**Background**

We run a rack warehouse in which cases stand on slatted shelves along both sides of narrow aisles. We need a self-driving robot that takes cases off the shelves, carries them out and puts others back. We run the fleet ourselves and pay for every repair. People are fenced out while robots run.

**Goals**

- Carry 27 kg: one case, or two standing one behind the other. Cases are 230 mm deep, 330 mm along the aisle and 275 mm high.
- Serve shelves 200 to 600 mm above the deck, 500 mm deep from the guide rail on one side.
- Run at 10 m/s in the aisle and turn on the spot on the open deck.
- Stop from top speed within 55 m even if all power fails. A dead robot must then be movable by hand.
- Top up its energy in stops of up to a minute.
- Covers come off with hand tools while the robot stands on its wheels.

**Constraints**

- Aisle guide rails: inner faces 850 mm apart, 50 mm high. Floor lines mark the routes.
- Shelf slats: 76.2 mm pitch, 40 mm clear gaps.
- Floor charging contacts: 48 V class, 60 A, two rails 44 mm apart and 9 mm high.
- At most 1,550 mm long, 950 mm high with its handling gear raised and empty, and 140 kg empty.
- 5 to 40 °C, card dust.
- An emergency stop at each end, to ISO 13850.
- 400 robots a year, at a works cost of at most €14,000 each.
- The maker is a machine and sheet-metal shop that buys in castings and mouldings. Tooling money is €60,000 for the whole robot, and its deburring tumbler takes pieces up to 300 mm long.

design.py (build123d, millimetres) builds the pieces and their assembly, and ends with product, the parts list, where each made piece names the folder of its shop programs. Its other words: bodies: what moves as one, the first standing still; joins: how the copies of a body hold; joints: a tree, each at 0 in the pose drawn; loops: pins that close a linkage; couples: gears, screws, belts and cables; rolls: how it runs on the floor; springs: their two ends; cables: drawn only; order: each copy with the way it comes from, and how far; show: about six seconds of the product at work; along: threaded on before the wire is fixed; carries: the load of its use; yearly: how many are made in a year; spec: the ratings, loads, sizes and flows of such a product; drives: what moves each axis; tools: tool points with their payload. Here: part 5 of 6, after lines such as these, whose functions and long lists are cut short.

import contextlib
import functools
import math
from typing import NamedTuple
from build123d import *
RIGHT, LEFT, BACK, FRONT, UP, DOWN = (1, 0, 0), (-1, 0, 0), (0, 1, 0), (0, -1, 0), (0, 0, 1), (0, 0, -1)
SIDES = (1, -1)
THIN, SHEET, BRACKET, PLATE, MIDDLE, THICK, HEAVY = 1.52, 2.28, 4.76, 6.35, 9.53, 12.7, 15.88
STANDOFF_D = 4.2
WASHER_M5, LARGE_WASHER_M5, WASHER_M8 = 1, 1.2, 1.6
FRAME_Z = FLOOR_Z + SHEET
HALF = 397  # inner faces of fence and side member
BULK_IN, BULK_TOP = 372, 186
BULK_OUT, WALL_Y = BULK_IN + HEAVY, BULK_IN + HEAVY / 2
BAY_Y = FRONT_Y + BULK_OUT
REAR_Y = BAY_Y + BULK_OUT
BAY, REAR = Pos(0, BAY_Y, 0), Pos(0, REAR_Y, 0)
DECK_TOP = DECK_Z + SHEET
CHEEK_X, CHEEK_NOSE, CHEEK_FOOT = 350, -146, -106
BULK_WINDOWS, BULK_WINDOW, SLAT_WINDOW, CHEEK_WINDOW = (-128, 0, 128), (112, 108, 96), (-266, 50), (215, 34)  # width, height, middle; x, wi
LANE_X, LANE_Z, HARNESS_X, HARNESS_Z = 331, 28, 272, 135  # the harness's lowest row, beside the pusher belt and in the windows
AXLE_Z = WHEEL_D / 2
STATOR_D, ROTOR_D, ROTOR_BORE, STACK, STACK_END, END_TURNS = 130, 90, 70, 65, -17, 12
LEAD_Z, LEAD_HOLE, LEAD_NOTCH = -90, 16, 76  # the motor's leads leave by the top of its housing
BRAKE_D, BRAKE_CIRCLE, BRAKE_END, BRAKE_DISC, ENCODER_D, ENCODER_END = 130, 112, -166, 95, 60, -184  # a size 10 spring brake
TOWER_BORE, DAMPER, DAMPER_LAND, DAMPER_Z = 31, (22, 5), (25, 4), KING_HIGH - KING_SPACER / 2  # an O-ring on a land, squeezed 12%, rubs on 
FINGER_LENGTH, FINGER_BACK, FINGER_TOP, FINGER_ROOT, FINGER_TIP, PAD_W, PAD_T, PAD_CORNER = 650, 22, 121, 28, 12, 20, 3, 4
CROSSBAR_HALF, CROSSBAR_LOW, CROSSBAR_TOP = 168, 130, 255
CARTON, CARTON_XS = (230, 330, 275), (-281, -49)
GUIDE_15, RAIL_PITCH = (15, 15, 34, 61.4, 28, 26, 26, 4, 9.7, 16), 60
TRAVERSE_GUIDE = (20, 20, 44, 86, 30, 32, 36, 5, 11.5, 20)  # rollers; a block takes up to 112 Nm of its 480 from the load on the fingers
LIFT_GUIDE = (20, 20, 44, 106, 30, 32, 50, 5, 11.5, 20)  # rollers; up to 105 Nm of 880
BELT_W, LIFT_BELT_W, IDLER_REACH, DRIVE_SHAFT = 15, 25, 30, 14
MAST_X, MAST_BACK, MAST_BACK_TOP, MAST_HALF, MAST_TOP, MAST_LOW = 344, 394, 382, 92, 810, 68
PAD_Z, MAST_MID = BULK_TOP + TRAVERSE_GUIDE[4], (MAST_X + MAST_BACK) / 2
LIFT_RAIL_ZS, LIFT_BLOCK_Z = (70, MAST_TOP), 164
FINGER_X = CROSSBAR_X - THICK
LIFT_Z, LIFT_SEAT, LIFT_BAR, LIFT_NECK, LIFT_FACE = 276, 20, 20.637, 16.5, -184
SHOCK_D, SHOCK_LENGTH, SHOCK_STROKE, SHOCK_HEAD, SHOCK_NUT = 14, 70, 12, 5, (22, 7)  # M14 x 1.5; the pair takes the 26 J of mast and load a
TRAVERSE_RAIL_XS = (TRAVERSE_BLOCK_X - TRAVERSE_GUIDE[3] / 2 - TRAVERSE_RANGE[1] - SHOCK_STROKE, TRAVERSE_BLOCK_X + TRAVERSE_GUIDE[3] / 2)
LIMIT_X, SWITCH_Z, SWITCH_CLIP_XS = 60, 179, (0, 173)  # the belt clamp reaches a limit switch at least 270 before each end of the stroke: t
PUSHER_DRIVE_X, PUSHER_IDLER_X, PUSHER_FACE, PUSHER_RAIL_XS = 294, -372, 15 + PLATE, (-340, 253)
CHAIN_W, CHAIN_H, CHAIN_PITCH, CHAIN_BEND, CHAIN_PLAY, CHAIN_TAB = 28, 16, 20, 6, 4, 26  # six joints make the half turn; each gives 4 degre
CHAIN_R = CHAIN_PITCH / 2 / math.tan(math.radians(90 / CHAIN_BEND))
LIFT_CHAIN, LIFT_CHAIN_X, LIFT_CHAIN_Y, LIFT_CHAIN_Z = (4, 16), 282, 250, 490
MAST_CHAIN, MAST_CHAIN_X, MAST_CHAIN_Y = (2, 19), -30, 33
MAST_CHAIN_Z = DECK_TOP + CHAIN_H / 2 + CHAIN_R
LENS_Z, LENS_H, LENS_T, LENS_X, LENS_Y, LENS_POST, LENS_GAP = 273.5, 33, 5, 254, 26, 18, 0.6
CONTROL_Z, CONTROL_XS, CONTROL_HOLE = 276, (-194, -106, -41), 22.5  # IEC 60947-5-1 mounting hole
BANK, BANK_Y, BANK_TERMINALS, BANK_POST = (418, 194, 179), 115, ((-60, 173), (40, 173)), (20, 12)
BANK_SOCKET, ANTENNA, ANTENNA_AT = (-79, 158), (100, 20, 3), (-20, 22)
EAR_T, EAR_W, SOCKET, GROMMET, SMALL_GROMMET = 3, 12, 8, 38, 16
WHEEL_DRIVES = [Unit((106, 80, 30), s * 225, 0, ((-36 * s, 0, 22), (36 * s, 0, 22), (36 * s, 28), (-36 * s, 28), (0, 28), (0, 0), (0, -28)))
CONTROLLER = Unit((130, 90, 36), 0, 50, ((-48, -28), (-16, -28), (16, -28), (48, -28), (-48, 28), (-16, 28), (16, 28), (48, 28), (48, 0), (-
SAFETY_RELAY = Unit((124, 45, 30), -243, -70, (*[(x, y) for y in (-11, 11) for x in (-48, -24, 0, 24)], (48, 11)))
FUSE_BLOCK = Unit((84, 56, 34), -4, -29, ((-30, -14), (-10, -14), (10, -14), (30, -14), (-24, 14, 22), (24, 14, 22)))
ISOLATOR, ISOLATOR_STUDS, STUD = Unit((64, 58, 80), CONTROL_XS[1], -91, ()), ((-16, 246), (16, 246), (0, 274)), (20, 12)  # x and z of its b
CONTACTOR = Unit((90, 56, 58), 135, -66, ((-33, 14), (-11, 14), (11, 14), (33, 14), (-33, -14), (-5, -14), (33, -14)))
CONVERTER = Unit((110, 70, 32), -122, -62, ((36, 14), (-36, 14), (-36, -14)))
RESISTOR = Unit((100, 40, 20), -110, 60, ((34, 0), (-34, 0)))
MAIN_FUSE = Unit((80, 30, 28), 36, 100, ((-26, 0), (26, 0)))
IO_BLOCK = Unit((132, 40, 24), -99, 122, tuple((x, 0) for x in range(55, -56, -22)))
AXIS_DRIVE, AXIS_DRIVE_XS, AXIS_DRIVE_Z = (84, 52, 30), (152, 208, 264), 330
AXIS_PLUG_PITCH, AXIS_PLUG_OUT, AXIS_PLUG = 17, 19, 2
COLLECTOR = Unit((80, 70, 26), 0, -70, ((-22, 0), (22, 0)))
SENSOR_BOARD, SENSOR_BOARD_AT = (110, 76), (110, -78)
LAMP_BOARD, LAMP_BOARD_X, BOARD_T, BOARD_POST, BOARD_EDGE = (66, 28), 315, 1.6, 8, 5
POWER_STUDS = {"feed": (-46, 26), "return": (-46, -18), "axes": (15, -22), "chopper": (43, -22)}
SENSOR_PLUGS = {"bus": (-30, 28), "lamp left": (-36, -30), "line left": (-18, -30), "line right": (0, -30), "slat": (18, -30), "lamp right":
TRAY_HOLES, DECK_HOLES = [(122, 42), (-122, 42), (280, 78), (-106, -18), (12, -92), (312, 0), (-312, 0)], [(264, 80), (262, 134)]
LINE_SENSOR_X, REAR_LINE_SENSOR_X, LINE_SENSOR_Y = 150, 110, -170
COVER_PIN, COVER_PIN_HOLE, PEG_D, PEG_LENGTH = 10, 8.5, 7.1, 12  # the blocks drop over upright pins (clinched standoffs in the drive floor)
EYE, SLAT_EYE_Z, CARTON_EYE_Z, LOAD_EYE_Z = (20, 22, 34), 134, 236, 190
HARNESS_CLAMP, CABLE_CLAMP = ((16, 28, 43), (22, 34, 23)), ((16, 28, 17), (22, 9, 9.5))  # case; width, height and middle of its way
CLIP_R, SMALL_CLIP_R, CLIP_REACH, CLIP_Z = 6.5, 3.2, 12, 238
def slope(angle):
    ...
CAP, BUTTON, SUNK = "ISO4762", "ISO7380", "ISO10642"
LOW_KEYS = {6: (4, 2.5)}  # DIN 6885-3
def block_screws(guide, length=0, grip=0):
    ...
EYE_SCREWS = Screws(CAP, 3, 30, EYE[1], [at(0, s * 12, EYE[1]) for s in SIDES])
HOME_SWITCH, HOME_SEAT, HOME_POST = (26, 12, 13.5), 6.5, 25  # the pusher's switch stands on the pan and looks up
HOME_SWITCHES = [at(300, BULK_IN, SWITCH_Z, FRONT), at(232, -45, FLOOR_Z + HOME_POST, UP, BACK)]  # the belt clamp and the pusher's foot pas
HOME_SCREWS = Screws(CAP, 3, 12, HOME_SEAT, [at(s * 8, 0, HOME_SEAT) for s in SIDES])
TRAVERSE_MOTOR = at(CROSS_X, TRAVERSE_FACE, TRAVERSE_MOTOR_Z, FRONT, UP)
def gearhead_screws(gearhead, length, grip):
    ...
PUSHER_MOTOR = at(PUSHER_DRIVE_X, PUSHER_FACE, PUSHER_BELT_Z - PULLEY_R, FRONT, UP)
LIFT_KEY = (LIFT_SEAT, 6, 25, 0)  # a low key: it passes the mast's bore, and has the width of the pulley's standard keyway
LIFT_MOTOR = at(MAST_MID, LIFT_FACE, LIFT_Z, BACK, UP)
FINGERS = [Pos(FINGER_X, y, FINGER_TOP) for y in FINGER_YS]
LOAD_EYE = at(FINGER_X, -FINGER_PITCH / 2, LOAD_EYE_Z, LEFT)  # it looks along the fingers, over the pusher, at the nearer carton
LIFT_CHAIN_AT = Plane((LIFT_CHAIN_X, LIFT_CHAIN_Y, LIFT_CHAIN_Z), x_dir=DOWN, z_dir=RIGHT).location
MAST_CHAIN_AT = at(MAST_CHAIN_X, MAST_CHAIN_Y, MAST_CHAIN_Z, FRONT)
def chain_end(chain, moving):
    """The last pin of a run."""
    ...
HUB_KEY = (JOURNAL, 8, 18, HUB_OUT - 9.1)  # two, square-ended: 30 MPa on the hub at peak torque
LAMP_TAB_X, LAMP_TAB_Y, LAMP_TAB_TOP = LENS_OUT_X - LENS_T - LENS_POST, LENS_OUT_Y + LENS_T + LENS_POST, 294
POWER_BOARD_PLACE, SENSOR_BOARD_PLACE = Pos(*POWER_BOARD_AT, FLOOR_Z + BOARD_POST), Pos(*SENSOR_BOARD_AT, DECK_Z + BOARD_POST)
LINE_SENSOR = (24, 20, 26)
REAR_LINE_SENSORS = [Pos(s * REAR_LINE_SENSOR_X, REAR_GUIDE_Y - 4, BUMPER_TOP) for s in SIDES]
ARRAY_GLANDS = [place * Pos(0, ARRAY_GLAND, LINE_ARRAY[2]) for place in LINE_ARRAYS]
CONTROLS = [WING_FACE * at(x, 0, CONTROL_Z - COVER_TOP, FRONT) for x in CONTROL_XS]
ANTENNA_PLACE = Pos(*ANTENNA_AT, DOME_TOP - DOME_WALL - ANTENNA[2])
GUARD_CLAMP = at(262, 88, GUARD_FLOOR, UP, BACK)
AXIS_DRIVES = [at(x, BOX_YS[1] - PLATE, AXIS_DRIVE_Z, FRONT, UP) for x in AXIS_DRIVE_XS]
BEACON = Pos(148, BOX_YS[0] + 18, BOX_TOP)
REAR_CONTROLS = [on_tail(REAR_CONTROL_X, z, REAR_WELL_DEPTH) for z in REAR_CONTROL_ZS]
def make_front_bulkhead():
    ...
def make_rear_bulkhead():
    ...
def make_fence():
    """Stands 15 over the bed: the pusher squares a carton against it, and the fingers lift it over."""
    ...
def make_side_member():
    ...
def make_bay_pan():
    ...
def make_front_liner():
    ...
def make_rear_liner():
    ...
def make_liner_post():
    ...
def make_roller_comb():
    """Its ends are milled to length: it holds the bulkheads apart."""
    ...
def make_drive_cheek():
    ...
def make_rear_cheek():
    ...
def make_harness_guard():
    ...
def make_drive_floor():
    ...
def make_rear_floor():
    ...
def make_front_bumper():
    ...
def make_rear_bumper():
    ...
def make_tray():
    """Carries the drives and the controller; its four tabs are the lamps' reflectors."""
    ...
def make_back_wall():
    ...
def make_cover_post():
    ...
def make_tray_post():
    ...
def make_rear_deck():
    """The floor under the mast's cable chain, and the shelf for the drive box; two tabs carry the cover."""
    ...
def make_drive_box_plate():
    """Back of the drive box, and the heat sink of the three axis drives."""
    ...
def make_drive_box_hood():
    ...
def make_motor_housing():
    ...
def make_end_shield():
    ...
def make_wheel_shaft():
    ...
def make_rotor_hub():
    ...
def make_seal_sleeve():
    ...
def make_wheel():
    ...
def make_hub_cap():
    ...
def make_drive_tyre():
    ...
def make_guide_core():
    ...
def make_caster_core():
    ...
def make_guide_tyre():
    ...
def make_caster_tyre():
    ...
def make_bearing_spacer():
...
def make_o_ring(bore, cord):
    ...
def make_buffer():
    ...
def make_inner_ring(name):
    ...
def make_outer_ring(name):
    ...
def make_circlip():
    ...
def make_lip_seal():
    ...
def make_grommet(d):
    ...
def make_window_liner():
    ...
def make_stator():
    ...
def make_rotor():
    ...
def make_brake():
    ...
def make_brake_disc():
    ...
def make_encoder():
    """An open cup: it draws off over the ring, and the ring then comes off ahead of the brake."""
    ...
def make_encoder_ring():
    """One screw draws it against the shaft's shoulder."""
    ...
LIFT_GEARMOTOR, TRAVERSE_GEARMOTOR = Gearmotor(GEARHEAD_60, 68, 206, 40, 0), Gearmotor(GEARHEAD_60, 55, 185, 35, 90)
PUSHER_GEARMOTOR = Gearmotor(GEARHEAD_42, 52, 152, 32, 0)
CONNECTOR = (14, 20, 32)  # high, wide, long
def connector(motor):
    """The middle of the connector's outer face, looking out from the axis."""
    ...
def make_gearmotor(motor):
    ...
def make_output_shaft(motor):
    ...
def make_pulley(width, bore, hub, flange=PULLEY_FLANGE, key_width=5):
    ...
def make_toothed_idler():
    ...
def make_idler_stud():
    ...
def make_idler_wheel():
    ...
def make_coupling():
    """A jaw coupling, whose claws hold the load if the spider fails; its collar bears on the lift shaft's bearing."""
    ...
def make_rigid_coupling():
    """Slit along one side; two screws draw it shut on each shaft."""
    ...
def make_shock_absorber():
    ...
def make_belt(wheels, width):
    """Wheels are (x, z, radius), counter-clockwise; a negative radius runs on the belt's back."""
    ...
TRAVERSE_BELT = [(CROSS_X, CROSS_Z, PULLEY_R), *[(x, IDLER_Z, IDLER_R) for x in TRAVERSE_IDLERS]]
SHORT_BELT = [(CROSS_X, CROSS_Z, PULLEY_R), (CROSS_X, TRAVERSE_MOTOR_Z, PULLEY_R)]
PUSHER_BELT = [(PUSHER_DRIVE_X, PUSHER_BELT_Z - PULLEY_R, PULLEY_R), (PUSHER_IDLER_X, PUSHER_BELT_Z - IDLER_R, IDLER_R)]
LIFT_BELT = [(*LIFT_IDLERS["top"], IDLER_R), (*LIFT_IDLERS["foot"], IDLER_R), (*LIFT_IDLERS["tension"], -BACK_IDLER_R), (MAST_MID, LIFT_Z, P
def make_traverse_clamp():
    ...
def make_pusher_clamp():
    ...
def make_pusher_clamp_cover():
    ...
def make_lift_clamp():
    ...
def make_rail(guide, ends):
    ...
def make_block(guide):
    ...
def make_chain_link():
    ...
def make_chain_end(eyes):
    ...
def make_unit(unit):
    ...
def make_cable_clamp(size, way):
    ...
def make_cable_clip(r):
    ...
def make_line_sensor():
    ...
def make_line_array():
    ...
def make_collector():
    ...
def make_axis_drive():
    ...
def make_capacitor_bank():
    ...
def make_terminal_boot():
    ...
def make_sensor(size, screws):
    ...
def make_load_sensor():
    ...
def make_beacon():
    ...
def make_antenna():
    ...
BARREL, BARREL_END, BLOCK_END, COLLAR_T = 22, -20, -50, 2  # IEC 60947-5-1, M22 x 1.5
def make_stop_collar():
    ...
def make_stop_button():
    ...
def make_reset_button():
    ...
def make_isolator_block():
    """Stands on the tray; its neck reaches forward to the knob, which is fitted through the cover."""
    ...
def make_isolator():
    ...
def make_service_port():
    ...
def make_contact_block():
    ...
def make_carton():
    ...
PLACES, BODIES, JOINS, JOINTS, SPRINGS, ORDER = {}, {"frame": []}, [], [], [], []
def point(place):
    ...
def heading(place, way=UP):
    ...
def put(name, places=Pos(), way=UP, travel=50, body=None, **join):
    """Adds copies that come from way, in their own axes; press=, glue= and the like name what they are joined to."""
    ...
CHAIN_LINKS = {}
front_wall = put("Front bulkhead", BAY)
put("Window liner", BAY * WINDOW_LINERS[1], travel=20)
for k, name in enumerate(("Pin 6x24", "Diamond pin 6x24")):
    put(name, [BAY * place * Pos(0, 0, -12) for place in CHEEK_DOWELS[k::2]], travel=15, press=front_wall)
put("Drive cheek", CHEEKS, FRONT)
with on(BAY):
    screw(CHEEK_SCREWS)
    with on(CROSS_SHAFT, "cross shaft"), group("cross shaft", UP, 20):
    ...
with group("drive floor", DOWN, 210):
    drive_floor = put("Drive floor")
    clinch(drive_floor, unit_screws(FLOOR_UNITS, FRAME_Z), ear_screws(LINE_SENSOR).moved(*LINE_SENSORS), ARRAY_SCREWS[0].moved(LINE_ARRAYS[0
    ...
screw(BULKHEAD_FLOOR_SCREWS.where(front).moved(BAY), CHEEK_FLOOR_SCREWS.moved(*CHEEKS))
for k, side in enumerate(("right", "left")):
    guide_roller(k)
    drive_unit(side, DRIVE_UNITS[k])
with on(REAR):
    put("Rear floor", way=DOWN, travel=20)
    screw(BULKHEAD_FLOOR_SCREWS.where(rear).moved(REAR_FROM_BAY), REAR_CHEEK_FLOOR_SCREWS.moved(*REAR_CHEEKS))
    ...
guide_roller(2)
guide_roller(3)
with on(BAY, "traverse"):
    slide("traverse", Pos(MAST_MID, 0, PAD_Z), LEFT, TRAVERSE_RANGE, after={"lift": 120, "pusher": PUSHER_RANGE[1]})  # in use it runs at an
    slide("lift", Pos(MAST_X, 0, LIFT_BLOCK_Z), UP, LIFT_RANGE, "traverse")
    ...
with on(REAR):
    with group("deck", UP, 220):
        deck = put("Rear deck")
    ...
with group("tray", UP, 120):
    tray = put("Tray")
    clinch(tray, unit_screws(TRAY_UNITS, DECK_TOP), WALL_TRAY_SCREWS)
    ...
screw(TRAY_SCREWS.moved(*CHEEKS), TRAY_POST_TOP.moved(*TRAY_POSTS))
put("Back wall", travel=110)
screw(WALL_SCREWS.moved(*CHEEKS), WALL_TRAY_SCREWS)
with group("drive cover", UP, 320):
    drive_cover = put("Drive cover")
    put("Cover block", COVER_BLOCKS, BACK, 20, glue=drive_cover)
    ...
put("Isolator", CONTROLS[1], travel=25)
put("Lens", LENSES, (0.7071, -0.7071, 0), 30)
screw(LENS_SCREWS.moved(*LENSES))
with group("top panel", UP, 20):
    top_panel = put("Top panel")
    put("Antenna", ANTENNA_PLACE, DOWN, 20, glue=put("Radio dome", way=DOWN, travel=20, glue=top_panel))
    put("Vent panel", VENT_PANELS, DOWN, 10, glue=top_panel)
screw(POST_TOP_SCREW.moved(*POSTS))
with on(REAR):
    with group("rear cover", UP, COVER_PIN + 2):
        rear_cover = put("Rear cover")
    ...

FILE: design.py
for x in CARTON_XS:
    carton = put("Carton", BAY * Pos(x, 0, FINGER_TOP + PAD_T), travel=300, body="lift")
    JOINS.extend([carton, f"Finger pad-{k + 1}", "rests"] for k in range(len(FINGERS)))



def bay(*points):
    return [(x, y + BAY_Y, z) for x, y, z in points]


def aft(*points):
    return [(x, y + REAR_Y, z) for x, y, z in points]


def run(d, points, body="frame"):
    """Points and headings along straight runs whose corners are bent to four diameters, where there is room."""
    points = [Vector(p) for p in points]
    spans = [b - a for a, b in zip(points, points[1:])]
    ways = [span.normalized() for span in spans]
    halves = [0, *[math.radians(a.get_angle(b)) / 2 for a, b in zip(ways, ways[1:])], 0]
    wants = [4 * d * math.tan(half) for half in halves]
    room = [1, *[min(1, span.length / (a + b + 1e-9)) for span, a, b in zip(spans, wants, wants[1:])], 1]
    stations = [(points[0], ways[0])]
    for k in [k for k in range(1, len(ways)) if halves[k] > 1e-4]:
        lead, before, after = wants[k] * min(room[k], room[k + 1]), ways[k - 1], ways[k]
        inward = (after - before).normalized() * lead * math.tan(halves[k] / 2)
        stations += [(points[k] - before * lead, before), (points[k] + inward, (before + after).normalized()), (points[k] + after * lead, after)]
    stations.append((points[-1], ways[-1]))
    apart = [s for s, after in zip(stations, stations[1:]) if (after[0] - s[0]).length > 0.5] + stations[-1:]
    return [[body, [round(v, 2) for v in p], [round(v, 4) for v in way]] for p, way in apart]


def beside(points, offset):
    """The same way, moved aside by offset at its start and keeping that distance round each corner."""
    points, offset = [Vector(p) for p in points], Vector(offset)
    ways = [(b - a).normalized() for a, b in zip(points, points[1:])]
    moved = [points[0] + offset]
    for corner, before, after in zip(points[1:], ways, ways[1:]):
        mitre = offset - before * (offset.dot(after) / (1 + before.dot(after)))
        moved.append(corner + mitre)
        offset = mitre - after * mitre.dot(after)
    return [tuple(p) for p in (*moved, points[-1] + offset)]


def in_chain(name, across):
    return [[body, point(place * Pos(CHAIN_PITCH / 2, 0, across)), heading(place, RIGHT)] for body, place in CHAIN_LINKS[name]]


def cable(d, points, *more, finish="black rubber", body="frame"):
    return {"d": d, "finish": finish, "through": run(d, points, body) + [station for stations in more for station in stations]}


def leaves(case, k, base, z):
    """Up from a case's socket to the height z."""
    x, y = case.x + case.sockets[k][0], case.y + case.sockets[k][1]
    return [(x, y, base + case.size[2] + SOCKET), (x, y, z)]


def enters(case, k, base, z):
    return leaves(case, k, base, z)[::-1]


def off_board(place, xy, z):
    x, y, top = (place * Pos(*xy, BOARD_T + 6)).position
    return [(x, y, top), (x, y, z)]


def power_plug(name, z):
    return off_board(POWER_BOARD_PLACE, POWER_STUDS[name], z)


def sensor_plug(name, z):
    return off_board(SENSOR_BOARD_PLACE, SENSOR_PLUGS[name], z)


def through(centre, dx, dy, *zs):
    return [(centre[0] + dx, centre[1] + dy, z) for z in zs]


def behind(place, length, across=0):
    return [tuple((place * Pos(across, 0, BLOCK_END - k * length)).position) for k in (0, 1)]


def axis_plug(drive, k, end, z):
    """Out of an axis drive's plug; end is 1 at its top."""
    x, y, top = (AXIS_DRIVES[drive] * Pos(end * (AXIS_DRIVE[0] / 2 + AXIS_PLUG), -k * AXIS_PLUG_PITCH, AXIS_PLUG_OUT)).position
    return aft((x, y, top), (x, y, z))


def stud(k, reach):
    """Back from one of the isolator's studs."""
    x, z = ISOLATOR_STUDS[k]
    return [(ISOLATOR.x + x, ISOLATOR.y + ISOLATOR.size[1] / 2 + STUD[1], z), (ISOLATOR.x + x / 2, ISOLATOR_HOLE[1] + reach, z)]


def lane(across, up, out=None):
    """From the caster end along the floor of the bay, outside the pusher belt, up to the front bulkhead's window; out leaves it on the way."""
    mitre = up * slope(21)
    window, floor = [(HARNESS_X + across, y, HARNESS_Z + up) for y in (BULK_OUT + 22, 342 - mitre)], (LANE_X + across, 237 - mitre, LANE_Z + up)
    return bay(*window, floor, *(out or [(x, -y, z) for x, y, z in (floor, window[1])]))


def in_guard(across, y):
    """A main lead's way from under the deck through the clamp in the guard, and onto the guard's floor."""
    x, clamp_y, z = (GUARD_CLAMP * Pos(0, -across, CABLE_CLAMP[1][2])).position
    return [(x, DECK_HOLE[1] + y, z), (x, clamp_y - 16, z), (HARNESS_X + across, 40, HARNESS_Z)]


def harness_out(across, up, y):
    """The corner at which a cable of the harness turns inward, behind the wheel motor."""
    return HARNESS_X + across, y, HARNESS_Z + up


RIGHT_HOLE, LEFT_HOLE, BACK_HOLE, ISOLATOR_HOLE, FRONT_HOLE, *MOTOR_HOLES = TRAY_HOLES
BOX_HOLE, DECK_HOLE = DECK_HOLES
RED, BLACK, ORANGE, GREY, YELLOW = "red rubber", "black rubber", "orange rubber", "grey rubber", "yellow rubber"
BANK_TOP = FRAME_Z + BANK[2] + BANK_POST[1]
CHAIN_MOUTH, CHAIN_LIFT = (MAST_CHAIN_AT * chain_end(MAST_CHAIN, False)).position.X + CHAIN_TAB, 1.5
CHAIN_LOW, CHAIN_HIGH = MAST_CHAIN_Z - CHAIN_R + CHAIN_LIFT, MAST_CHAIN_Z + CHAIN_R + CHAIN_LIFT
CHAIN_OUT = (MAST_CHAIN_AT * chain_end(MAST_CHAIN, True)).position.X + CHAIN_TAB - 10
LIFT_PLUG, TRAVERSE_PLUG, PUSHER_PLUG = [(place * connector(motor) * Pos(0, 0, -CONNECTOR[0] / 2)).position
                                         for place, motor in ((LIFT_MOTOR, LIFT_GEARMOTOR), (TRAVERSE_MOTOR, TRAVERSE_GEARMOTOR), (PUSHER_MOTOR, PUSHER_GEARMOTOR))]
EYE_X, EYE_Y = FINGER_X + THICK / 2, CROSSBAR_HALF + EYE[1] / 2 + 2


def wheel_cables(s, drive, hole_at, motor_hole):
    """Supply, phases, Hall sensors, brake, encoder, bus and stop circuit of one wheel drive, and its brake's release from the service port."""
    inward = lambda z, y, up: (s * (CHEEK_X + z), y, AXLE_Z + up)
    winding, right = STATOR_D / 2 - 4, s > 0
    fuse, supply = leaves(FUSE_BLOCK, 4 + right, DECK_TOP, 294), enters(drive, 0, DECK_TOP, 294)
    phases = [inward(LEAD_Z, 0, winding), inward(LEAD_Z, 0, 82), *through(motor_hole, 0, 0, 204, 288), *enters(drive, 1, DECK_TOP, 288)]
    return [*[cable(6.5, [(x, y + dy, z) for x, y, z in fuse + supply], finish=finish) for dy, finish in ((5.5, RED), (-5.5, BLACK))],
            *[cable(5, beside(phases, (0, dy, 0)), finish=ORANGE) for dy in (-5.2, 0, 5.2)],
            cable(3, [inward(LEAD_Z + 5, 0, winding), inward(LEAD_Z + 5, 0, 79), *through(motor_hole, 0, 11, 196, 280), *enters(drive, 2, DECK_TOP, 280)], finish=GREY),
            cable(4, [inward(BRAKE_END, 24, 44), (hole_at[0] + 8 * s, 24, AXLE_Z + 44), *through(hole_at, 8 * s, -8, 200, 276), *enters(drive, 3, DECK_TOP, 276)]),
            cable(4, [inward(ENCODER_END, 12, 0), (hole_at[0] + 10 * s, 12, AXLE_Z), *through(hole_at, 10 * s, 2, 170, 284), *enters(drive, 4, DECK_TOP, 284)], finish=GREY),
            cable(4, [*leaves(CONTROLLER, 7 if right else 4, DECK_TOP, 292), (s * 245, 64, 292), (s * 245, 20, 292), *enters(drive, 5, DECK_TOP, 280)], finish=GREY),
            cable(5, [*leaves(SAFETY_RELAY, 7 - 2 * (not right), DECK_TOP, 303 if right else 280), *[(-150, -56, 308), (190, -56, 303)] * right, *enters(drive, 6, DECK_TOP, 303 if right else 280)], finish=YELLOW),
            cable(3, [behind(CONTROLS[2], 0, 6 + 3 * s)[0], (CONTROL_XS[2] + 6 + 3 * s, FRONT_HOLE[1] + 6 - 2 * s, 274), *through(FRONT_HOLE, -10, 6 - 2 * s, 274, 196 - 10 * s),
                      inward(BRAKE_END - 40, -24, 44), inward(BRAKE_END, -24, 44)], finish=YELLOW)]


def lamp_cable(s, side):
    return cable(3, [*sensor_plug(f"lamp {side}", 243), *[(40, -128, 243), (-170, -128, 243)] * (s < 0), (s * 250, -108, 243), (s * 280, -108, 243), (s * LAMP_BOARD_X, -100, LENS_Z), (s * LAMP_BOARD_X, LAMP_TAB_Y - BOARD_POST, LENS_Z)])


def line_cable(s, side):
    x = SENSOR_BOARD_AT[0] + SENSOR_PLUGS[f"line {side}"][0]
    return cable(4, [*sensor_plug(f"line {side}", 256), (x, -140, 256), (x, -140, 185), (s * LINE_SENSOR_X, LINE_SENSOR_Y, 150), (s * LINE_SENSOR_X, LINE_SENSOR_Y, FRAME_Z + LINE_SENSOR[2] + SOCKET)], finish=GREY)


def rear_line_cable(start, k):
    """Up behind the bank, and over it to the sensor hub."""
    x, y, _ = start
    gap = -60 - 12 * k  # between the plus lead and the cover's tab
    return cable(4, aft(start, (x, y, 100), (x, 215, 130), (x, 215, 205), (x, 202, 240), (gap, 183 + 3 * k, 247 + 3 * k), (gap, 155, 274), *enters(IO_BLOCK, k, DECK_TOP, 274)), finish=GREY)


def lift_cable(d, plug, across, offset):
    """A lead of the lift motor: these lie side by side in the mast chain, and are bundled along the beam."""
    y, outside = MAST_CHAIN_Y + across, MAST_BACK + CLIP_R
    beam = [*aft((CHAIN_OUT, MAST_CHAIN_Y + 3, CHAIN_HIGH), (outside, MAST_CHAIN_Y + 3, CHAIN_HIGH)), *bay((outside, 330, CHAIN_HIGH), (outside, 250, CLIP_Z), (outside, -112, CLIP_Z), (outside, -172, 322),
            (MAST_MID, -260, 322), (MAST_MID, -320, LIFT_PLUG.Z), (MAST_MID, LIFT_PLUG.Y + CONNECTOR[2] / 2, LIFT_PLUG.Z))]
    start = [(x + plug[1], *rest) for x, *rest in axis_plug(0, plug[0], -1, CHAIN_LOW)]
    return cable(d, [*start, *aft((start[0][0], y, CHAIN_LOW), (CHAIN_MOUTH, y, CHAIN_LOW))], in_chain("mast chain", across),
                 run(d, [*aft((CHAIN_OUT, y, CHAIN_HIGH)), *beside(beam, (0, *offset))[1:]], "traverse"), finish=ORANGE)


def slat_run(s):
    y = s * (BULK_IN - EYE[1] / 2)
    return bay((-HALF + EYE[0] + 1, y, SLAT_EYE_Z), (SLAT_WINDOW[0], y, SLAT_EYE_Z), (SLAT_WINDOW[0], s * (BULK_OUT + 25), SLAT_EYE_Z))

def cables():
    lift_in, lift_out = [(LIFT_CHAIN_AT * chain_end(LIFT_CHAIN, moving) * Pos(CHAIN_TAB - 10, CHAIN_LIFT)).position for moving in (False, True)]
    sensor_across, sensor_y = -8.4, MAST_CHAIN_Y - 8.4
    under_eye, over_eye, load_eye = CARTON_EYE_Z - EYE[2] / 2 - 13, CARTON_EYE_Z + EYE[2] / 2, (LOAD_EYE * Pos(0, 0, EYE[1] / 2)).position
    traverse_home, pusher_home = [place.position for place in HOME_SWITCHES]
    gland, rear_gland = [tuple(place.position) for place in ARRAY_GLANDS]
    antenna = (ANTENNA_PLACE * Pos(-ANTENNA[0] / 2, 0, ANTENNA[2] / 2)).position
    return [
        # 48 V
        cable(8, aft((*BANK_TERMINALS[0], BANK_TOP), (*BANK_TERMINALS[0], 286), *enters(MAIN_FUSE, 0, DECK_TOP, 286)), finish=RED),
        cable(8, [*aft(*leaves(MAIN_FUSE, 1, DECK_TOP, 286), (120, 129, 286), *through(DECK_HOLE, -7, -5, 286, 200), *in_guard(-4.5, -5)), *lane(-4.5, 0), harness_out(-4.5, 0, 112), (-114, 112, HARNESS_Z),
                  *through(ISOLATOR_HOLE, -8, -4, HARNESS_Z), *stud(0, -4)[::-1]], finish=RED),
        cable(8, [*stud(1, -4), *through(ISOLATOR_HOLE, 8, -4, 130), *enters(COLLECTOR, 0, FRAME_Z, 130)], finish=RED),
        cable(8, [*leaves(CONTACTOR, 5, FRAME_Z, 118), *enters(COLLECTOR, 1, FRAME_Z, 118)]),
        cable(8, [*stud(2, 8), *through(ISOLATOR_HOLE, 0, 8, 146), (20, -4, 146), *enters(CONTACTOR, 0, FRAME_Z, 146)], finish=RED),
        cable(8, [*aft((*BANK_TERMINALS[1], BANK_TOP), (*BANK_TERMINALS[1], 268), (100, 142, 268), *through(DECK_HOLE, 3, 9, 268, 200), *in_guard(4.5, 9)), *lane(4.5, 0), harness_out(4.5, 0, 102),
                  (112, 102, HARNESS_Z), (112, -4, HARNESS_Z), *enters(CONTACTOR, 1, FRAME_Z, HARNESS_Z)]),
        cable(8, [*leaves(CONTACTOR, 2, FRAME_Z, 160), *through(FRONT_HOLE, -5, -8, 160, 290), *enters(FUSE_BLOCK, 2, DECK_TOP, 290)], finish=RED),
        cable(8, [*leaves(CONTACTOR, 3, FRAME_Z, 174), *through(FRONT_HOLE, 6, -8, 174, 290), *enters(FUSE_BLOCK, 3, DECK_TOP, 290)]),
        cable(5, [*leaves(FUSE_BLOCK, 0, DECK_TOP, 281), *through(FRONT_HOLE, -2, 6, 281, 190), *power_plug("feed", 170)[::-1]], finish=RED),
        cable(5, [*leaves(FUSE_BLOCK, 1, DECK_TOP, 281), *through(FRONT_HOLE, 6, 6, 281, 170), *power_plug("return", 150)[::-1]]),
        cable(5, [*leaves(CONTACTOR, 4, FRAME_Z, 104), (40, -110, 96), *enters(CONVERTER, 0, FRAME_Z, 80)], finish=RED),
        cable(5, [*power_plug("chopper", 56), (40, 50, 56), *enters(RESISTOR, 0, FRAME_Z, 66)]),
        cable(9, [*axis_plug(1, 1, -1, 258), *aft(*through(BOX_HOLE, -7, 7, 236, 172), (HARNESS_X - 4.5, 44, HARNESS_Z + 15)), *lane(-4.5, 15), harness_out(-4.5, 15, 120), (100, 120, HARNESS_Z + 15), *power_plug("axes", 100)[::-1]], finish=RED),
        *[cable(7, [*axis_plug(a, k, 1, 410), *axis_plug(a + 1, k, 1, 410)[::-1]], finish=RED) for a, k in ((0, 0), (1, 1))],
        # Motors
        *wheel_cables(1, WHEEL_DRIVES[0], RIGHT_HOLE, MOTOR_HOLES[0]), *wheel_cables(-1, WHEEL_DRIVES[1], LEFT_HOLE, MOTOR_HOLES[1]),
        cable(7, [*axis_plug(1, 0, -1, 250), *aft(*through(BOX_HOLE, -5, -6, 230, 180), (HARNESS_X - 4, 44, HARNESS_Z + 24)),
                  *lane(-4, 24, [(LANE_X - 4, -30, LANE_Z + 24), (TRAVERSE_PLUG.X, TRAVERSE_PLUG.Y, LANE_Z + 24), (TRAVERSE_PLUG.X, TRAVERSE_PLUG.Y, TRAVERSE_PLUG.Z - CONNECTOR[1] / 2)])], finish=ORANGE),
        cable(7, [*axis_plug(2, 0, -1, 262), *aft(*through(BOX_HOLE, 3, -10, 240, 200), (HARNESS_X - 14, 24, HARNESS_Z + 18)),
                  *bay((HARNESS_X - 15, 345, HARNESS_Z + 18), (HARNESS_X - 1, 303, HARNESS_Z - 4), (PUSHER_PLUG.X, 225, PUSHER_PLUG.Z), (PUSHER_PLUG.X, PUSHER_PLUG.Y + CONNECTOR[2] / 2, PUSHER_PLUG.Z))], finish=ORANGE),
        lift_cable(3.2, (0, 3.5), -4.4, (-2, -1.9)), lift_cable(3.2, (0, 0), -0.9, (-2, 1.9)), lift_cable(3.2, (0, -3.5), 2.6, (1.4, -2.6)), lift_cable(4.5, (-1, 0), 7.4, (2, 1.4)),
        # 24 V and the stop circuit
        cable(4, [*leaves(CONVERTER, 1, FRAME_Z, 100), (-124, 20, 156), *through(LEFT_HOLE, 10, 4, 182, 284), (-16, 46, 284), *enters(CONTROLLER, 1, DECK_TOP, 284)]),
        cable(4, [*leaves(CONVERTER, 2, FRAME_Z, 175), *through(LEFT_HOLE, 0, -10, 185, 272), (-160, -40, 272), (-185, -47, 290), (-255, -47, 290), *enters(SAFETY_RELAY, 1, DECK_TOP, 284)]),
        cable(3, [*leaves(SAFETY_RELAY, 6, DECK_TOP, 276), (-225, -44, 278), (-160, -34, 280), *through(LEFT_HOLE, 7, -6, 280, 196), (60, -60, 206), *enters(CONTACTOR, 6, FRAME_Z, 196)], finish=YELLOW),
        cable(4, [*behind(CONTROLS[0], 24), *enters(SAFETY_RELAY, 3, DECK_TOP, 274)], finish=YELLOW),
        cable(3, [*leaves(RESISTOR, 1, FRAME_Z, 160), *through(LEFT_HOLE, 0, 11, 190, 303), (-170, 0, 303), *enters(SAFETY_RELAY, 8, DECK_TOP, 303)], finish=YELLOW),
        cable(4, [*aft(*behind(REAR_CONTROLS[0], 20), (295, 139, 237), *through(DECK_HOLE, 11, -1, 237, 156), (HARNESS_X + 5, 76, HARNESS_Z + 17), (HARNESS_X + 4.5, 44, HARNESS_Z + 7)), *lane(4.5, 7), harness_out(4.5, 7, 98), *through(BACK_HOLE, 8, -7, 165, 303),
                  (200, 100, 303), (-270, 100, 303), (-300, -40, 300), *enters(SAFETY_RELAY, 0, DECK_TOP, 296)], finish=YELLOW),
        *[cable(2.5, aft(*behind(REAR_CONTROLS[1], 14, 8 * s), (296, 172 + 3 * s, 165), (296, 178 + 3 * s, 237), tuple((REAR_CONTROLS[0] * Pos(16, 0, BLOCK_END + 15 + 3 * s)).position)), finish=YELLOW) for s in SIDES],
        cable(4, [*leaves(SAFETY_RELAY, 2, DECK_TOP, 296), (-150, -64, 303), (-70, -64, 301), (16, -10, 297), *enters(CONTROLLER, 2, DECK_TOP, 297)], finish=YELLOW),
        cable(5, [*axis_plug(2, -1, 1, 397), *aft((285, 65, 397), (285, 65, 262), *through(BOX_HOLE, 11, 3, 232, 176), (HARNESS_X + 5, 36, HARNESS_Z + 20)), *lane(5, 20), harness_out(5, 20, 118), *through(BACK_HOLE, 4, 11, 175, 296),
                  (200, 93, 297), (-262, 93, 297), (-291, -10, 297), *enters(SAFETY_RELAY, 4, DECK_TOP, 292)], finish=YELLOW),
        cable(4, [*behind(CONTROLS[2], 30, -8), *enters(CONTROLLER, 0, DECK_TOP, 276)], finish=GREY),
        cable(1.5, [tuple((CONTROLS[2] * Pos(*p)).position) for p in ((0, 0, 17), (0, 0, 24), (6, -29, 22), (2, -29, 4), (0, -21.8, 3))], finish=GREY),  # the service cap's tether
        # Bus and sensors
        cable(4, [*leaves(CONTROLLER, 3, DECK_TOP, 280), *sensor_plug("bus", 280)[::-1]], finish=GREY),
        cable(5, [*axis_plug(2, -1, -1, 264), *aft(*through(BOX_HOLE, 4, 11, 240, 170), (HARNESS_X + 4.5, 40, HARNESS_Z + 13.5)), *lane(4.5, 13.5), harness_out(4.5, 13.5, 108), *through(BACK_HOLE, 7, 2, 170, 283), (200, 104, 283), (40, 104, 283),
                  *enters(CONTROLLER, 6, DECK_TOP, 283)], finish=GREY),
        cable(5, [*aft(*leaves(IO_BLOCK, 0, DECK_TOP, 274), (200, 116, 268), *through(DECK_HOLE, 1, -12, 262, 157), (HARNESS_X - 6, 76, HARNESS_Z + 17), (HARNESS_X - 4.5, 44, HARNESS_Z + 7)), *lane(-4.5, 7), harness_out(-4.5, 7, 100), *through(BACK_HOLE, -7, 2, 165, 268),
                  (200, 112, 268), (30, 112, 283), (-16, 112, 283), *enters(CONTROLLER, 5, DECK_TOP, 283)], finish=GREY),
        cable(2.5, [*axis_plug(0, -1, 1, 386), *aft(*[tuple((BEACON * Pos(0, 0, z)).position) for z in (-24, -9)])]),
        cable(3, [*axis_plug(1, -1, -1, 240), *aft(*through(BOX_HOLE, -13, -1, 228, 200), (HARNESS_X - 18, 24, HARNESS_Z + 25)), *bay((HARNESS_X - 12, BULK_IN - 10, HARNESS_Z + 25), (HARNESS_X - 12, BULK_IN - 10, SWITCH_Z),
                  (traverse_home.X - HOME_SWITCH[0] / 2, BULK_IN - 10, SWITCH_Z))]),
        *[cable(3, bay(*[(x, BULK_IN - SMALL_CLIP_R, SWITCH_Z) for x in (a - HOME_SWITCH[0] / 2, b + HOME_SWITCH[0] / 2)])) for a, b in ((traverse_home.X, LIMIT_X), (LIMIT_X, -LIMIT_X))],
        cable(3, [*axis_plug(2, 1, -1, 266), *aft((270, 74, 248), *through(BOX_HOLE, 11, -5, 224, 186), (HARNESS_X + 4, 36, HARNESS_Z + 25.5)),
                  *lane(4, 25.5, [(LANE_X + 4, -24, LANE_Z + 25.5), (LANE_X - 6, -56, LANE_Z + 33), (300, -100, 45), (pusher_home.X, -100, 45), (pusher_home.X, pusher_home.Y - HOME_SWITCH[0] / 2, 45)])]),
        cable(4, [*axis_plug(0, 1, -1, CHAIN_LOW), *aft((AXIS_DRIVE_XS[0] + AXIS_PLUG_PITCH, sensor_y, CHAIN_LOW), (CHAIN_MOUTH, sensor_y, CHAIN_LOW))], in_chain("mast chain", sensor_across),
              run(4, [*aft((CHAIN_OUT, sensor_y, CHAIN_HIGH), (384, sensor_y, CHAIN_HIGH)), *bay((384, 240, CHAIN_HIGH), (lift_in.X, lift_in.Y, 330), tuple(lift_in))], "traverse"), in_chain("lift chain", 0),
              run(4, bay(tuple(lift_out), (lift_out.X, lift_out.Y, 140), (242, lift_out.Y, 140), (242, lift_out.Y, under_eye), (242, EYE_Y, under_eye), (EYE_X, EYE_Y, under_eye), (EYE_X, EYE_Y, CARTON_EYE_Z - EYE[2] / 2)), "lift"), finish=GREY),
        cable(3, bay(*[(EYE_X, s * EYE_Y, over_eye + z) for s, z in ((1, 0), (1, 14), (-1, 14), (-1, 0))]), finish=GREY, body="lift"),
        cable(3, bay((EYE_X - 6, -EYE_Y, over_eye), (EYE_X - 6, -EYE_Y, over_eye + 14), (EYE_X - 6, load_eye.Y, over_eye + 14), (load_eye.X, load_eye.Y, CARTON_EYE_Z),
                     (load_eye.X, load_eye.Y, LOAD_EYE_Z + EYE[2] / 2)), finish=GREY, body="lift"),
        lamp_cable(1, "right"), lamp_cable(-1, "left"), line_cable(1, "right"), line_cable(-1, "left"),
        cable(4, [gland, (*gland[:2], 70), (70, -20, 180), *through(RIGHT_HOLE, -8, -4, 190, 282), *enters(CONTROLLER, 8, DECK_TOP, 282)], finish=GREY),
        *[rear_line_cable(tuple((place * Pos(0, 0, LINE_SENSOR[2] + SOCKET)).position), k) for place, k in zip(REAR_LINE_SENSORS, (2, 4))], rear_line_cable(rear_gland, 3),
        cable(4, aft((*BANK_SOCKET, FRAME_Z + BANK[2] + SOCKET), (*BANK_SOCKET, 264), *enters(IO_BLOCK, 1, DECK_TOP, 264)), finish=GREY),
        cable(2.5, [*leaves(CONTROLLER, 9, DECK_TOP, 312), (antenna.X - 60, 50, 312), (antenna.X - 60, antenna.Y, antenna.Z - 3), (antenna.X - 20, antenna.Y, antenna.Z), tuple(antenna)]),  # its loop lets the top panel lift
        cable(4, [*slat_run(-1), (-230, 105, 198), (60, 105, 198), *through(RIGHT_HOLE, -2, 10, 198, 268), *sensor_plug("slat", 268)[::-1]], finish=GREY),
        cable(4, [*slat_run(1), *aft((SLAT_WINDOW[0], 80, 180), (-262, 90, 268), *enters(IO_BLOCK, 5, DECK_TOP, 268))], finish=GREY),
    ]


def copies(name, piece):
    return [place * piece for place in PLACES[name]]


if __name__ == "__main__":
    assembly = Compound(children=[
        *copies("Front bulkhead", make_front_bulkhead()),  # Front bulkhead
        *copies("Drive cheek", make_drive_cheek()),  # Drive cheek
        *copies("Rigid coupling", make_rigid_coupling()),  # Rigid coupling
        *copies("Rear cross shaft", make_rear_cross_shaft()),  # Rear cross shaft
        *copies("Pulley", make_pulley(BELT_W, DRIVE_SHAFT, 8)),  # Pulley
        *copies("Front cross shaft", make_front_cross_shaft()),  # Front cross shaft
        *copies("Bearing block", make_bearing_block()),  # Bearing block
        *copies("Roller comb", make_roller_comb()),  # Roller comb
        *copies("Pusher motor plate", make_pusher_motor_plate()),  # Pusher motor plate
        *copies("Pusher gearmotor", make_gearmotor(PUSHER_GEARMOTOR)),  # Pusher gearmotor
        *copies("Pusher output shaft", make_output_shaft(PUSHER_GEARMOTOR)),  # Pusher output shaft
        *copies("Buffer", make_buffer()),  # Buffer
        *copies("Home switch", make_sensor(HOME_SWITCH, HOME_SCREWS)),  # Home switch
        *copies("Limit switch", make_sensor(HOME_SWITCH, HOME_SCREWS)),  # Limit switch
        *copies("Rear bulkhead", make_rear_bulkhead()),  # Rear bulkhead
        *copies("Rear cheek", make_rear_cheek()),  # Rear cheek
        *copies("Harness guard", make_harness_guard()),  # Harness guard
        *copies("Window liner", make_window_liner()),  # Window liner
        *copies("Caster bracket", make_caster_bracket()),  # Caster bracket
        *copies("Slat sensor", make_sensor((EYE[0], EYE[2], EYE[1]), EYE_SCREWS)),  # Slat sensor
        *copies("Idler stud", make_idler_stud()),  # Idler stud
        *copies("Idler wheel", make_idler_wheel()),  # Idler wheel
        *copies("Side member", make_side_member()),  # Side member
        *copies("Traverse motor plate", make_traverse_motor_plate()),  # Traverse motor plate
        *copies("Traverse gearmotor", make_gearmotor(TRAVERSE_GEARMOTOR)),  # Traverse gearmotor
        *copies("Traverse output shaft", make_output_shaft(TRAVERSE_GEARMOTOR)),  # Traverse output shaft
        *copies("Motor pulley", make_pulley(BELT_W, DRIVE_SHAFT, 8, 28)),  # Motor pulley
        *copies("Bay pan", make_bay_pan()),  # Bay pan
        *copies("Harness clamp", make_cable_clamp(*HARNESS_CLAMP)),  # Harness clamp
        *copies("Spine", make_spine()),  # Spine
        *copies("Pusher rail", make_rail(GUIDE_15, PUSHER_RAIL_XS)),  # Pusher rail
        *copies("Pusher block", make_block(GUIDE_15)),  # Pusher block
        *copies("Pusher stop", make_pusher_stop()),  # Pusher stop
        *copies("Front liner", make_front_liner()),  # Front liner
        *copies("Rear liner", make_rear_liner()),  # Rear liner
        *copies("Liner post", make_liner_post()),  # Liner post
        *copies("Pusher", make_pusher()),  # Pusher
        *copies("Pusher belt clamp", make_pusher_clamp()),  # Pusher belt clamp
        *copies("Pusher belt", make_belt(PUSHER_BELT, BELT_W)),  # Pusher belt
        *copies("Pusher clamp cover", make_pusher_clamp_cover()),  # Pusher clamp cover
        *copies("Short belt", make_belt(SHORT_BELT, BELT_W)),  # Short belt
        *copies("Traverse belt", make_belt(TRAVERSE_BELT, BELT_W)),  # Traverse belt
        *copies("Traverse rail", make_rail(TRAVERSE_GUIDE, TRAVERSE_RAIL_XS)),  # Traverse rail
        *copies("Traverse block", make_block(TRAVERSE_GUIDE)),  # Traverse block
        *copies("Stop angle", make_stop_angle()),  # Stop angle
        *copies("Shock bracket", make_shock_bracket()),  # Shock bracket
        *copies("Shock absorber", make_shock_absorber()),  # Shock absorber
        *copies("Bed tube", make_bed_tube()),  # Bed tube
        *copies("Bed bush", make_bed_bush()),  # Bed bush
        *copies("Bed axle", make_bed_axle()),  # Bed axle
        *copies("Drag spring", make_drag_spring()),  # Drag spring
        *copies("Fence", make_fence()),  # Fence
        *copies("Drive floor", make_drive_floor()),  # Drive floor
        *copies("Front bumper", make_front_bumper()),  # Front bumper
        *copies("Charge collector", make_collector()),  # Charge collector
        *copies("Line sensor", make_line_sensor()),  # Line sensor
        *copies("Line array", make_line_array()),  # Line array
        *copies("Contactor", make_unit(CONTACTOR)),  # Contactor
        *copies("Converter", make_unit(CONVERTER)),  # Converter
        *copies("Brake resistor", make_unit(RESISTOR)),  # Brake resistor
        *copies("Power board", make_power_board()),  # Power board
        *copies("Guide clevis", make_guide_clevis()),  # Guide clevis
        *copies("Guide core", make_guide_core()),  # Guide core
        *copies("Guide tyre", make_guide_tyre()),  # Guide tyre
        *copies("Guide pin", make_guide_pin()),  # Guide pin
        *copies("Bearing spacer", make_bearing_spacer()),  # Bearing spacer
        *copies("Motor housing", make_motor_housing()),  # Motor housing
        *copies("Circlip", make_circlip()),  # Circlip
        *copies("Wheel shaft", make_wheel_shaft()),  # Wheel shaft
        *copies("Rotor hub", make_rotor_hub()),  # Rotor hub
        *copies("Stator", make_stator()),  # Stator
        *copies("Rotor", make_rotor()),  # Rotor
        *copies("End shield", make_end_shield()),  # End shield
        *copies("Seal sleeve", make_seal_sleeve()),  # Seal sleeve
        *copies("Lip seal", make_lip_seal()),  # Lip seal
        *copies("Brake", make_brake()),  # Brake
        *copies("Brake disc", make_brake_disc()),  # Brake disc
        *copies("Encoder", make_encoder()),  # Encoder
        *copies("Encoder ring", make_encoder_ring()),  # Encoder ring
        *copies("Wheel", make_wheel()),  # Wheel
        *copies("Drive tyre", make_drive_tyre()),  # Drive tyre
        *copies("Hub cap", make_hub_cap()),  # Hub cap
        *copies("Rear floor", make_rear_floor()),  # Rear floor
        *copies("Capacitor bank", make_capacitor_bank()),  # Capacitor bank
        *copies("Terminal boot", make_terminal_boot()),  # Terminal boot
        *copies("Rear bumper", make_rear_bumper()),  # Rear bumper
        *copies("Caster tower", make_caster_tower()),  # Caster tower
        *copies("Kingpin spacer", make_kingpin_spacer()),  # Kingpin spacer
        *copies("Fork crown", make_fork_crown()),  # Fork crown
        *copies("Fork leg", make_fork_leg()),  # Fork leg
        *copies("Kingpin", make_kingpin()),  # Kingpin
        *copies("Caster core", make_caster_core()),  # Caster core
        *copies("Caster tyre", make_caster_tyre()),  # Caster tyre
        *copies("Mast", make_mast()),  # Mast
        *copies("Lift rail", make_rail(LIFT_GUIDE, LIFT_RAIL_ZS)),  # Lift rail
        *copies("Lift block", make_block(LIFT_GUIDE)),  # Lift block
        *copies("Lift idler", make_lift_idler()),  # Lift idler
        *copies("Toothed idler", make_toothed_idler()),  # Toothed idler
        *copies("Idler ear", make_idler_ear()),  # Idler ear
        *copies("Tensioner ear", make_tensioner_ear()),  # Tensioner ear
        *copies("Lift pulley", make_pulley(LIFT_BELT_W, LIFT_SEAT, 0, key_width=LIFT_KEY[1])),  # Lift pulley
        *copies("Lift shaft", make_lift_shaft()),  # Lift shaft
        *copies("Lift bearing housing", make_lift_bearing_housing()),  # Lift bearing housing
        *copies("Coupling", make_coupling()),  # Coupling
        *copies("Belt carrier", make_belt_carrier()),  # Belt carrier
        *copies("Chain post", make_chain_post()),  # Chain post
        *copies("Cable clip", make_cable_clip(CLIP_R)),  # Cable clip
        *copies("Small cable clip", make_cable_clip(SMALL_CLIP_R)),  # Small cable clip
        *copies("Traverse belt clamp", make_traverse_clamp()),  # Traverse belt clamp
        *copies("Lift motor bracket", make_lift_motor_bracket()),  # Lift motor bracket
        *copies("Lift gearmotor", make_gearmotor(LIFT_GEARMOTOR)),  # Lift gearmotor
        *copies("Lift output shaft", make_output_shaft(LIFT_GEARMOTOR)),  # Lift output shaft
        *copies("Chain foot", make_chain_foot()),  # Chain foot
        *copies("Crossbar", make_crossbar()),  # Crossbar
        *copies("Lift belt clamp", make_lift_clamp()),  # Lift belt clamp
        *copies("Carton sensor", make_sensor((EYE[0], EYE[2], EYE[1]), EYE_SCREWS)),  # Carton sensor
        *copies("Load sensor", make_load_sensor()),  # Load sensor
        *copies("Chain arm", make_chain_arm()),  # Chain arm
        *copies("Lift belt", make_belt(LIFT_BELT, LIFT_BELT_W)),  # Lift belt
        *copies("Finger", make_finger()),  # Finger
        *copies("Finger pad", make_finger_pad()),  # Finger pad
        *copies("Chain fixed end", make_chain_end(False)),  # Chain fixed end
        *copies("Chain link", make_chain_link()),  # Chain link
        *copies("Chain moving end", make_chain_end(True)),  # Chain moving end
        *copies("Rear deck", make_rear_deck()),  # Rear deck
        *copies("Cable clamp", make_cable_clamp(*CABLE_CLAMP)),  # Cable clamp
        *copies("Grommet", make_grommet(GROMMET)),  # Grommet
        *copies("Main fuse", make_unit(MAIN_FUSE)),  # Main fuse
        *copies("Sensor hub", make_unit(IO_BLOCK)),  # Sensor hub
        *copies("Drive box plate", make_drive_box_plate()),  # Drive box plate
        *copies("Axis drive", make_axis_drive()),  # Axis drive
        *copies("Drive box hood", make_drive_box_hood()),  # Drive box hood
        *copies("Box strip", make_box_strip()),  # Box strip
        *copies("Beacon", make_beacon()),  # Beacon
        *copies("Tray", make_tray()),  # Tray
        *copies("Small grommet", make_grommet(SMALL_GROMMET)),  # Small grommet
        *copies("Wheel drive", make_unit(WHEEL_DRIVES[0])),  # Wheel drive
        *copies("Controller", make_unit(CONTROLLER)),  # Controller
        *copies("Safety relay", make_unit(SAFETY_RELAY)),  # Safety relay
        *copies("Fuse block", make_unit(FUSE_BLOCK)),  # Fuse block
        *copies("Sensor board", make_sensor_board()),  # Sensor board
        *copies("Lamp board", make_lamp_board()),  # Lamp board
        *copies("Cover post", make_cover_post()),  # Cover post
        *copies("Tray post", make_tray_post()),  # Tray post
        *copies("Back wall", make_back_wall()),  # Back wall
        *copies("Drive cover", make_drive_cover()),  # Drive cover
        *copies("Cover block", make_cover_block()),  # Cover block
        *copies("Cover return", make_cover_return()),  # Cover return
        *copies("Stop collar", make_stop_collar()),  # Stop collar
        *copies("Stop button", make_stop_button()),  # Stop button
        *copies("Stop button block", make_contact_block()),  # Stop button block
        *copies("Isolator", make_isolator()),  # Isolator
        *copies("Isolator block", make_isolator_block()),  # Isolator block
        *copies("Service port", make_service_port()),  # Service port
        *copies("Service port block", make_contact_block()),  # Service port block
        *copies("Number plate", make_number_plate()),  # Number plate
        *copies("Name plate", make_name_plate()),  # Name plate
        *copies("Lens", make_lens()),  # Lens
        *copies("Top panel", make_top_panel()),  # Top panel
        *copies("Vent panel", make_vent_panel()),  # Vent panel
        *copies("Radio dome", make_radio_dome()),  # Radio dome
        *copies("Antenna", make_antenna()),  # Antenna
        *copies("Rear cover", make_rear_cover()),  # Rear cover
        *copies("Reset button", make_reset_button()),  # Reset button
        *copies("Reset button block", make_contact_block()),  # Reset button block
        *copies("Window strip", make_window_strip()),  # Window strip
        *copies("Sill strip", make_sill_strip()),  # Sill strip
        *copies("Rear number plate", make_rear_number_plate()),  # Rear number plate
        *copies("Carton", make_carton()),  # Carton
        *copies("Beacon nut", make_nut(12, 18, 6, 6)),  # Beacon nut
        *copies("Bearing 608 inner ring", make_inner_ring("608")),  # Bearing 608 inner ring
        *copies("Bearing 608 outer ring", make_outer_ring("608")),  # Bearing 608 outer ring
        *copies("Bearing 6001 inner ring", make_inner_ring("6001")),  # Bearing 6001 inner ring
        *copies("Bearing 6001 outer ring", make_outer_ring("6001")),  # Bearing 6001 outer ring
        *copies("Bearing 6002 inner ring", make_inner_ring("6002")),  # Bearing 6002 inner ring
        *copies("Bearing 6002 outer ring", make_outer_ring("6002")),  # Bearing 6002 outer ring
        *copies("Bearing 6003 inner ring", make_inner_ring("6003")),  # Bearing 6003 inner ring
        *copies("Bearing 6003 outer ring", make_outer_ring("6003")),  # Bearing 6003 outer ring
        *copies("Bearing 6205 inner ring", make_inner_ring("6205")),  # Bearing 6205 inner ring
        *copies("Bearing 6205 outer ring", make_outer_ring("6205")),  # Bearing 6205 outer ring
        *copies("Button screw M3x10", make_screw(BUTTON, 3, 10)),  # Button screw M3x10
        *copies("Button screw M4x8, thread lock", make_screw(BUTTON, 4, 8)),  # Button screw M4x8, thread lock
        *copies("Button screw M4x10", make_screw(BUTTON, 4, 10)),  # Button screw M4x10
        *copies("Button screw M4x12", make_screw(BUTTON, 4, 12)),  # Button screw M4x12
        *copies("Button screw M4x16", make_screw(BUTTON, 4, 16)),  # Button screw M4x16

        *copies("Button screw M5x10, thread lock", make_screw(BUTTON, 5, 10)),  # Button screw M5x10, thread lock
        *copies("Button screw M5x12, thread lock", make_screw(BUTTON, 5, 12)),  # Button screw M5x12, thread lock
        *copies("Button screw M5x16", make_screw(BUTTON, 5, 16)),  # Button screw M5x16
        *copies("Button screw M5x20", make_screw(BUTTON, 5, 20)),  # Button screw M5x20
        *copies("Button screw M5x30", make_screw(BUTTON, 5, 30)),  # Button screw M5x30
        *copies("Button screw M6x12", make_screw(BUTTON, 6, 12)),  # Button screw M6x12
        *copies("Button screw M6x20", make_screw(BUTTON, 6, 20)),  # Button screw M6x20
        *copies("Cap screw M3x6", make_screw(CAP, 3, 6)),  # Cap screw M3x6
        *copies("Cap screw M3x12", make_screw(CAP, 3, 12)),  # Cap screw M3x12
        *copies("Cap screw M3x25", make_screw(CAP, 3, 25)),  # Cap screw M3x25
        *copies("Cap screw M3x30", make_screw(CAP, 3, 30)),  # Cap screw M3x30
        *copies("Cap screw M4x12", make_screw(CAP, 4, 12)),  # Cap screw M4x12
        *copies("Cap screw M4x16", make_screw(CAP, 4, 16)),  # Cap screw M4x16
        *copies("Cap screw M4x20", make_screw(CAP, 4, 20)),  # Cap screw M4x20
        *copies("Cap screw M4x30", make_screw(CAP, 4, 30)),  # Cap screw M4x30
        *copies("Cap screw M5x16", make_screw(CAP, 5, 16)),  # Cap screw M5x16
        *copies("Cap screw M5x18", make_screw(CAP, 5, 18)),  # Cap screw M5x18
        *copies("Cap screw M5x20", make_screw(CAP, 5, 20)),  # Cap screw M5x20
        *copies("Cap screw M5x22, thread lock", make_screw(CAP, 5, 22)),  # Cap screw M5x22, thread lock
        *copies("Cap screw M5x25", make_screw(CAP, 5, 25)),  # Cap screw M5x25
        *copies("Cap screw M5x30", make_screw(CAP, 5, 30)),  # Cap screw M5x30
        *copies("Cap screw M6x20", make_screw(CAP, 6, 20)),  # Cap screw M6x20
        *copies("Cap screw M6x25", make_screw(CAP, 6, 25)),  # Cap screw M6x25
        *copies("Cap screw M6x30", make_screw(CAP, 6, 30)),  # Cap screw M6x30
        *copies("Cap screw M6x40", make_screw(CAP, 6, 40)),  # Cap screw M6x40
        *copies("Cap screw M6x50", make_screw(CAP, 6, 50)),  # Cap screw M6x50
        *copies("Cap screw M6x60", make_screw(CAP, 6, 60)),  # Cap screw M6x60
        *copies("Cap screw M8x30", make_screw(CAP, 8, 30)),  # Cap screw M8x30
        *copies("Cap screw M12x70", make_screw(CAP, 12, 70)),  # Cap screw M12x70
        *copies("Clinch nut M4", make_clinch_nut(4)),  # Clinch nut M4
        *copies("Clinch nut M5", make_clinch_nut(5)),  # Clinch nut M5
        *copies("Countersunk screw M4x12, thread lock", make_screw(SUNK, 4, 12)),  # Countersunk screw M4x12, thread lock
        *copies("Countersunk screw M8x20, thread lock", make_screw(SUNK, 8, 20)),  # Countersunk screw M8x20, thread lock
        *copies("Key 4x20", make_key(4, 20)),  # Key 4x20
        *copies("Key 5x20", make_key(5, 20)),  # Key 5x20
        *copies("Key 6x18", make_key(6, 18)),  # Key 6x18
        *copies("Key 8x50", make_key(8, 50)),  # Key 8x50
        *copies("Large washer M5", make_ring(15, 5.3, LARGE_WASHER_M5)),  # Large washer M5
        *copies("Lock nut M12", make_nut(12, 18, 10.8, 14.4)),  # Lock nut M12
        *copies("Low key 6x25", make_key(*LIFT_KEY[1:3], LOW_KEYS)),  # Low key 6x25
        *copies("O-ring", make_o_ring(*DAMPER)),  # O-ring
        *copies("Pin 6x24", make_pin(6, 24)),  # Pin 6x24
        *copies("Diamond pin 6x24", make_diamond_pin(6, 24)),  # Diamond pin 6x24
        *copies("Pin 8x24", make_pin(8, 24)),  # Pin 8x24
        *copies("Pin 8x32", make_pin(8, 32)),  # Pin 8x32
        *copies("Pin 8x48", make_pin(8, 48)),  # Pin 8x48
        *copies("Ring nut", make_nut(BARREL, 27, 6, 6)),  # Ring nut
        *copies("Set screw, thread lock", make_set_screw()),  # Set screw, thread lock
        *copies("Shim 8x11x0.5", make_ring(11, 8, 0.5)),  # Shim 8x11x0.5
        *copies("Shim 12x17x1", make_ring(17, 12, 1)),  # Shim 12x17x1
        *copies("Shim 17x22x2", make_ring(22, 17, 2)),  # Shim 17x22x2
        *copies("Square-ended key 8x18", make_square_key(*HUB_KEY[1:3])),  # Square-ended key 8x18
        *copies("Standoff M3x8", make_ring(STANDOFF_D, 3, 8)),  # Standoff M3x8
        *copies("Standoff M3x18", make_ring(STANDOFF_D, 3, 18)),  # Standoff M3x18
        *copies("Standoff M3x25", make_ring(STANDOFF_D, 3, HOME_POST)),  # Standoff M3x25
        *copies("Standoff M4x12", make_ring(PEG_D, 4, PEG_LENGTH)),  # Standoff M4x12
        *copies("Thin nut M14", make_nut(SHOCK_D, SHOCK_NUT[0], SHOCK_NUT[1], SHOCK_NUT[1])),  # Thin nut M14
        *copies("Thin nut M16, thread lock", make_nut(16, 24, 8, 8)),  # Thin nut M16, thread lock
        *copies("Washer M5", make_ring(10, 5.3, WASHER_M5)),  # Washer M5
        *copies("Washer M8", make_ring(16, 8.4, WASHER_M8)),  # Washer M8
    ])

# ---------------------------------------------------------------- the product

PLATE_6061, SHEET_5052, GREEN = "aluminium 6061-T6", "aluminium 5052-H32", "#56a04a plastic"


def made(material, finish, *names, **more):
    return {name: {"folder": name.lower().replace(" ", "_"), "material": material, "finish": finish, **more} for name in names}


def bought(what, material, finish, grams, **more):
    return {"bought": what, "material": material, "finish": finish, "grams": grams, **more}


def thread(male, d, pitch, start, end):
    return [{"male": male, "d": d, "pitch": pitch, "from": list(start), "to": list(end)}]


def gearmotor_pieces(name, what, motor, grams):
    return {f"{name} gearmotor": bought(what, "aluminium", "#26262a paint", grams, threads=gearhead_screws(motor.gearhead, 8, 0).threads(10)),
            f"{name} output shaft": bought(what, "steel", "steel", 110)}


def guide_pieces(name, sizes, ends, grams_a_metre, block_grams, kind="ball block"):
    what = f"profile rail guide size {sizes[0]}, {ends[1] - ends[0]:g} long, with one sealed {kind}"
    return {f"{name} rail": bought(what, "steel", "steel", round(grams_a_metre * (ends[1] - ends[0]) / 1000)),
            f"{name} block": bought(what, "steel", "steel", block_grams, threads=block_screws(sizes).threads(1.2 * sizes[7] + 1.5))}


def control_pieces(name, what, finish, grams):
    return {name: bought(what, "PC", finish, grams, threads=thread(True, BARREL, 1.5, (0, 0, 0), (0, 0, BARREL_END))),
            f"{name} block": bought(what, "PA6", "black plastic", 40, threads=thread(False, BARREL, 1.5, (0, 0, BARREL_END + 8), (0, 0, BARREL_END)))}


def belt_piece(name, width, grams, form="open length"):
    return {name: bought(f"toothed belt HTD 5M, {width} wide, {form}, highly flexible steel cords", "rubber", "black rubber", grams)}


WHEEL_MOTOR = "frameless brushless servo motor, 130 mm stator, 48 V, wound for its rated 18 Nm at 830 rpm from 31 V, 30 Nm peak, with Hall sensors and thermistor"
WHEEL_BRAKE = "spring-applied working brake size 10, 24 V 30 W, springs set to 12 Nm, 12 kJ a stop"
ISOLATOR_SWITCH = "base-mounted battery isolator switch 48 V 100 A with M8 studs and a removable knob"
IDLER, CABLE_CHAIN = "flanged toothed belt idler 20-5M-15 on ball bearings, with stud M8", "cable chain 28 x 16, pitch 20, bend radius 37, with end brackets and strain-relief combs"

PIECES = {
    **made(PLATE_6061, "aluminium", "Front bulkhead", "Rear bulkhead", "Fence", "Side member", "Roller comb", "Drive cheek", "Rear cheek", "Front bumper", "Rear bumper", "Cover post", "Tray post", "Drive box plate",
           "Motor housing", "End shield", "Rotor hub", "Wheel", "Hub cap", "Guide core", "Caster core", "Guide clevis", "Caster bracket", "Caster tower", "Traverse motor plate", "Bearing block", "Belt carrier", "Stop angle", "Shock bracket",
           "Spine", "Pusher stop", "Pusher motor plate", "Lift bearing housing", "Lift idler", "Idler ear", "Tensioner ear", "Lift motor bracket", "Crossbar", "Liner post", "Bed axle"),
    **made(SHEET_5052, "aluminium", "Bay pan", "Front liner", "Rear liner", "Drive floor", "Rear floor", "Tray", "Rear deck", "Pusher", "Chain foot", "Top panel", "Vent panel", "Harness guard"),
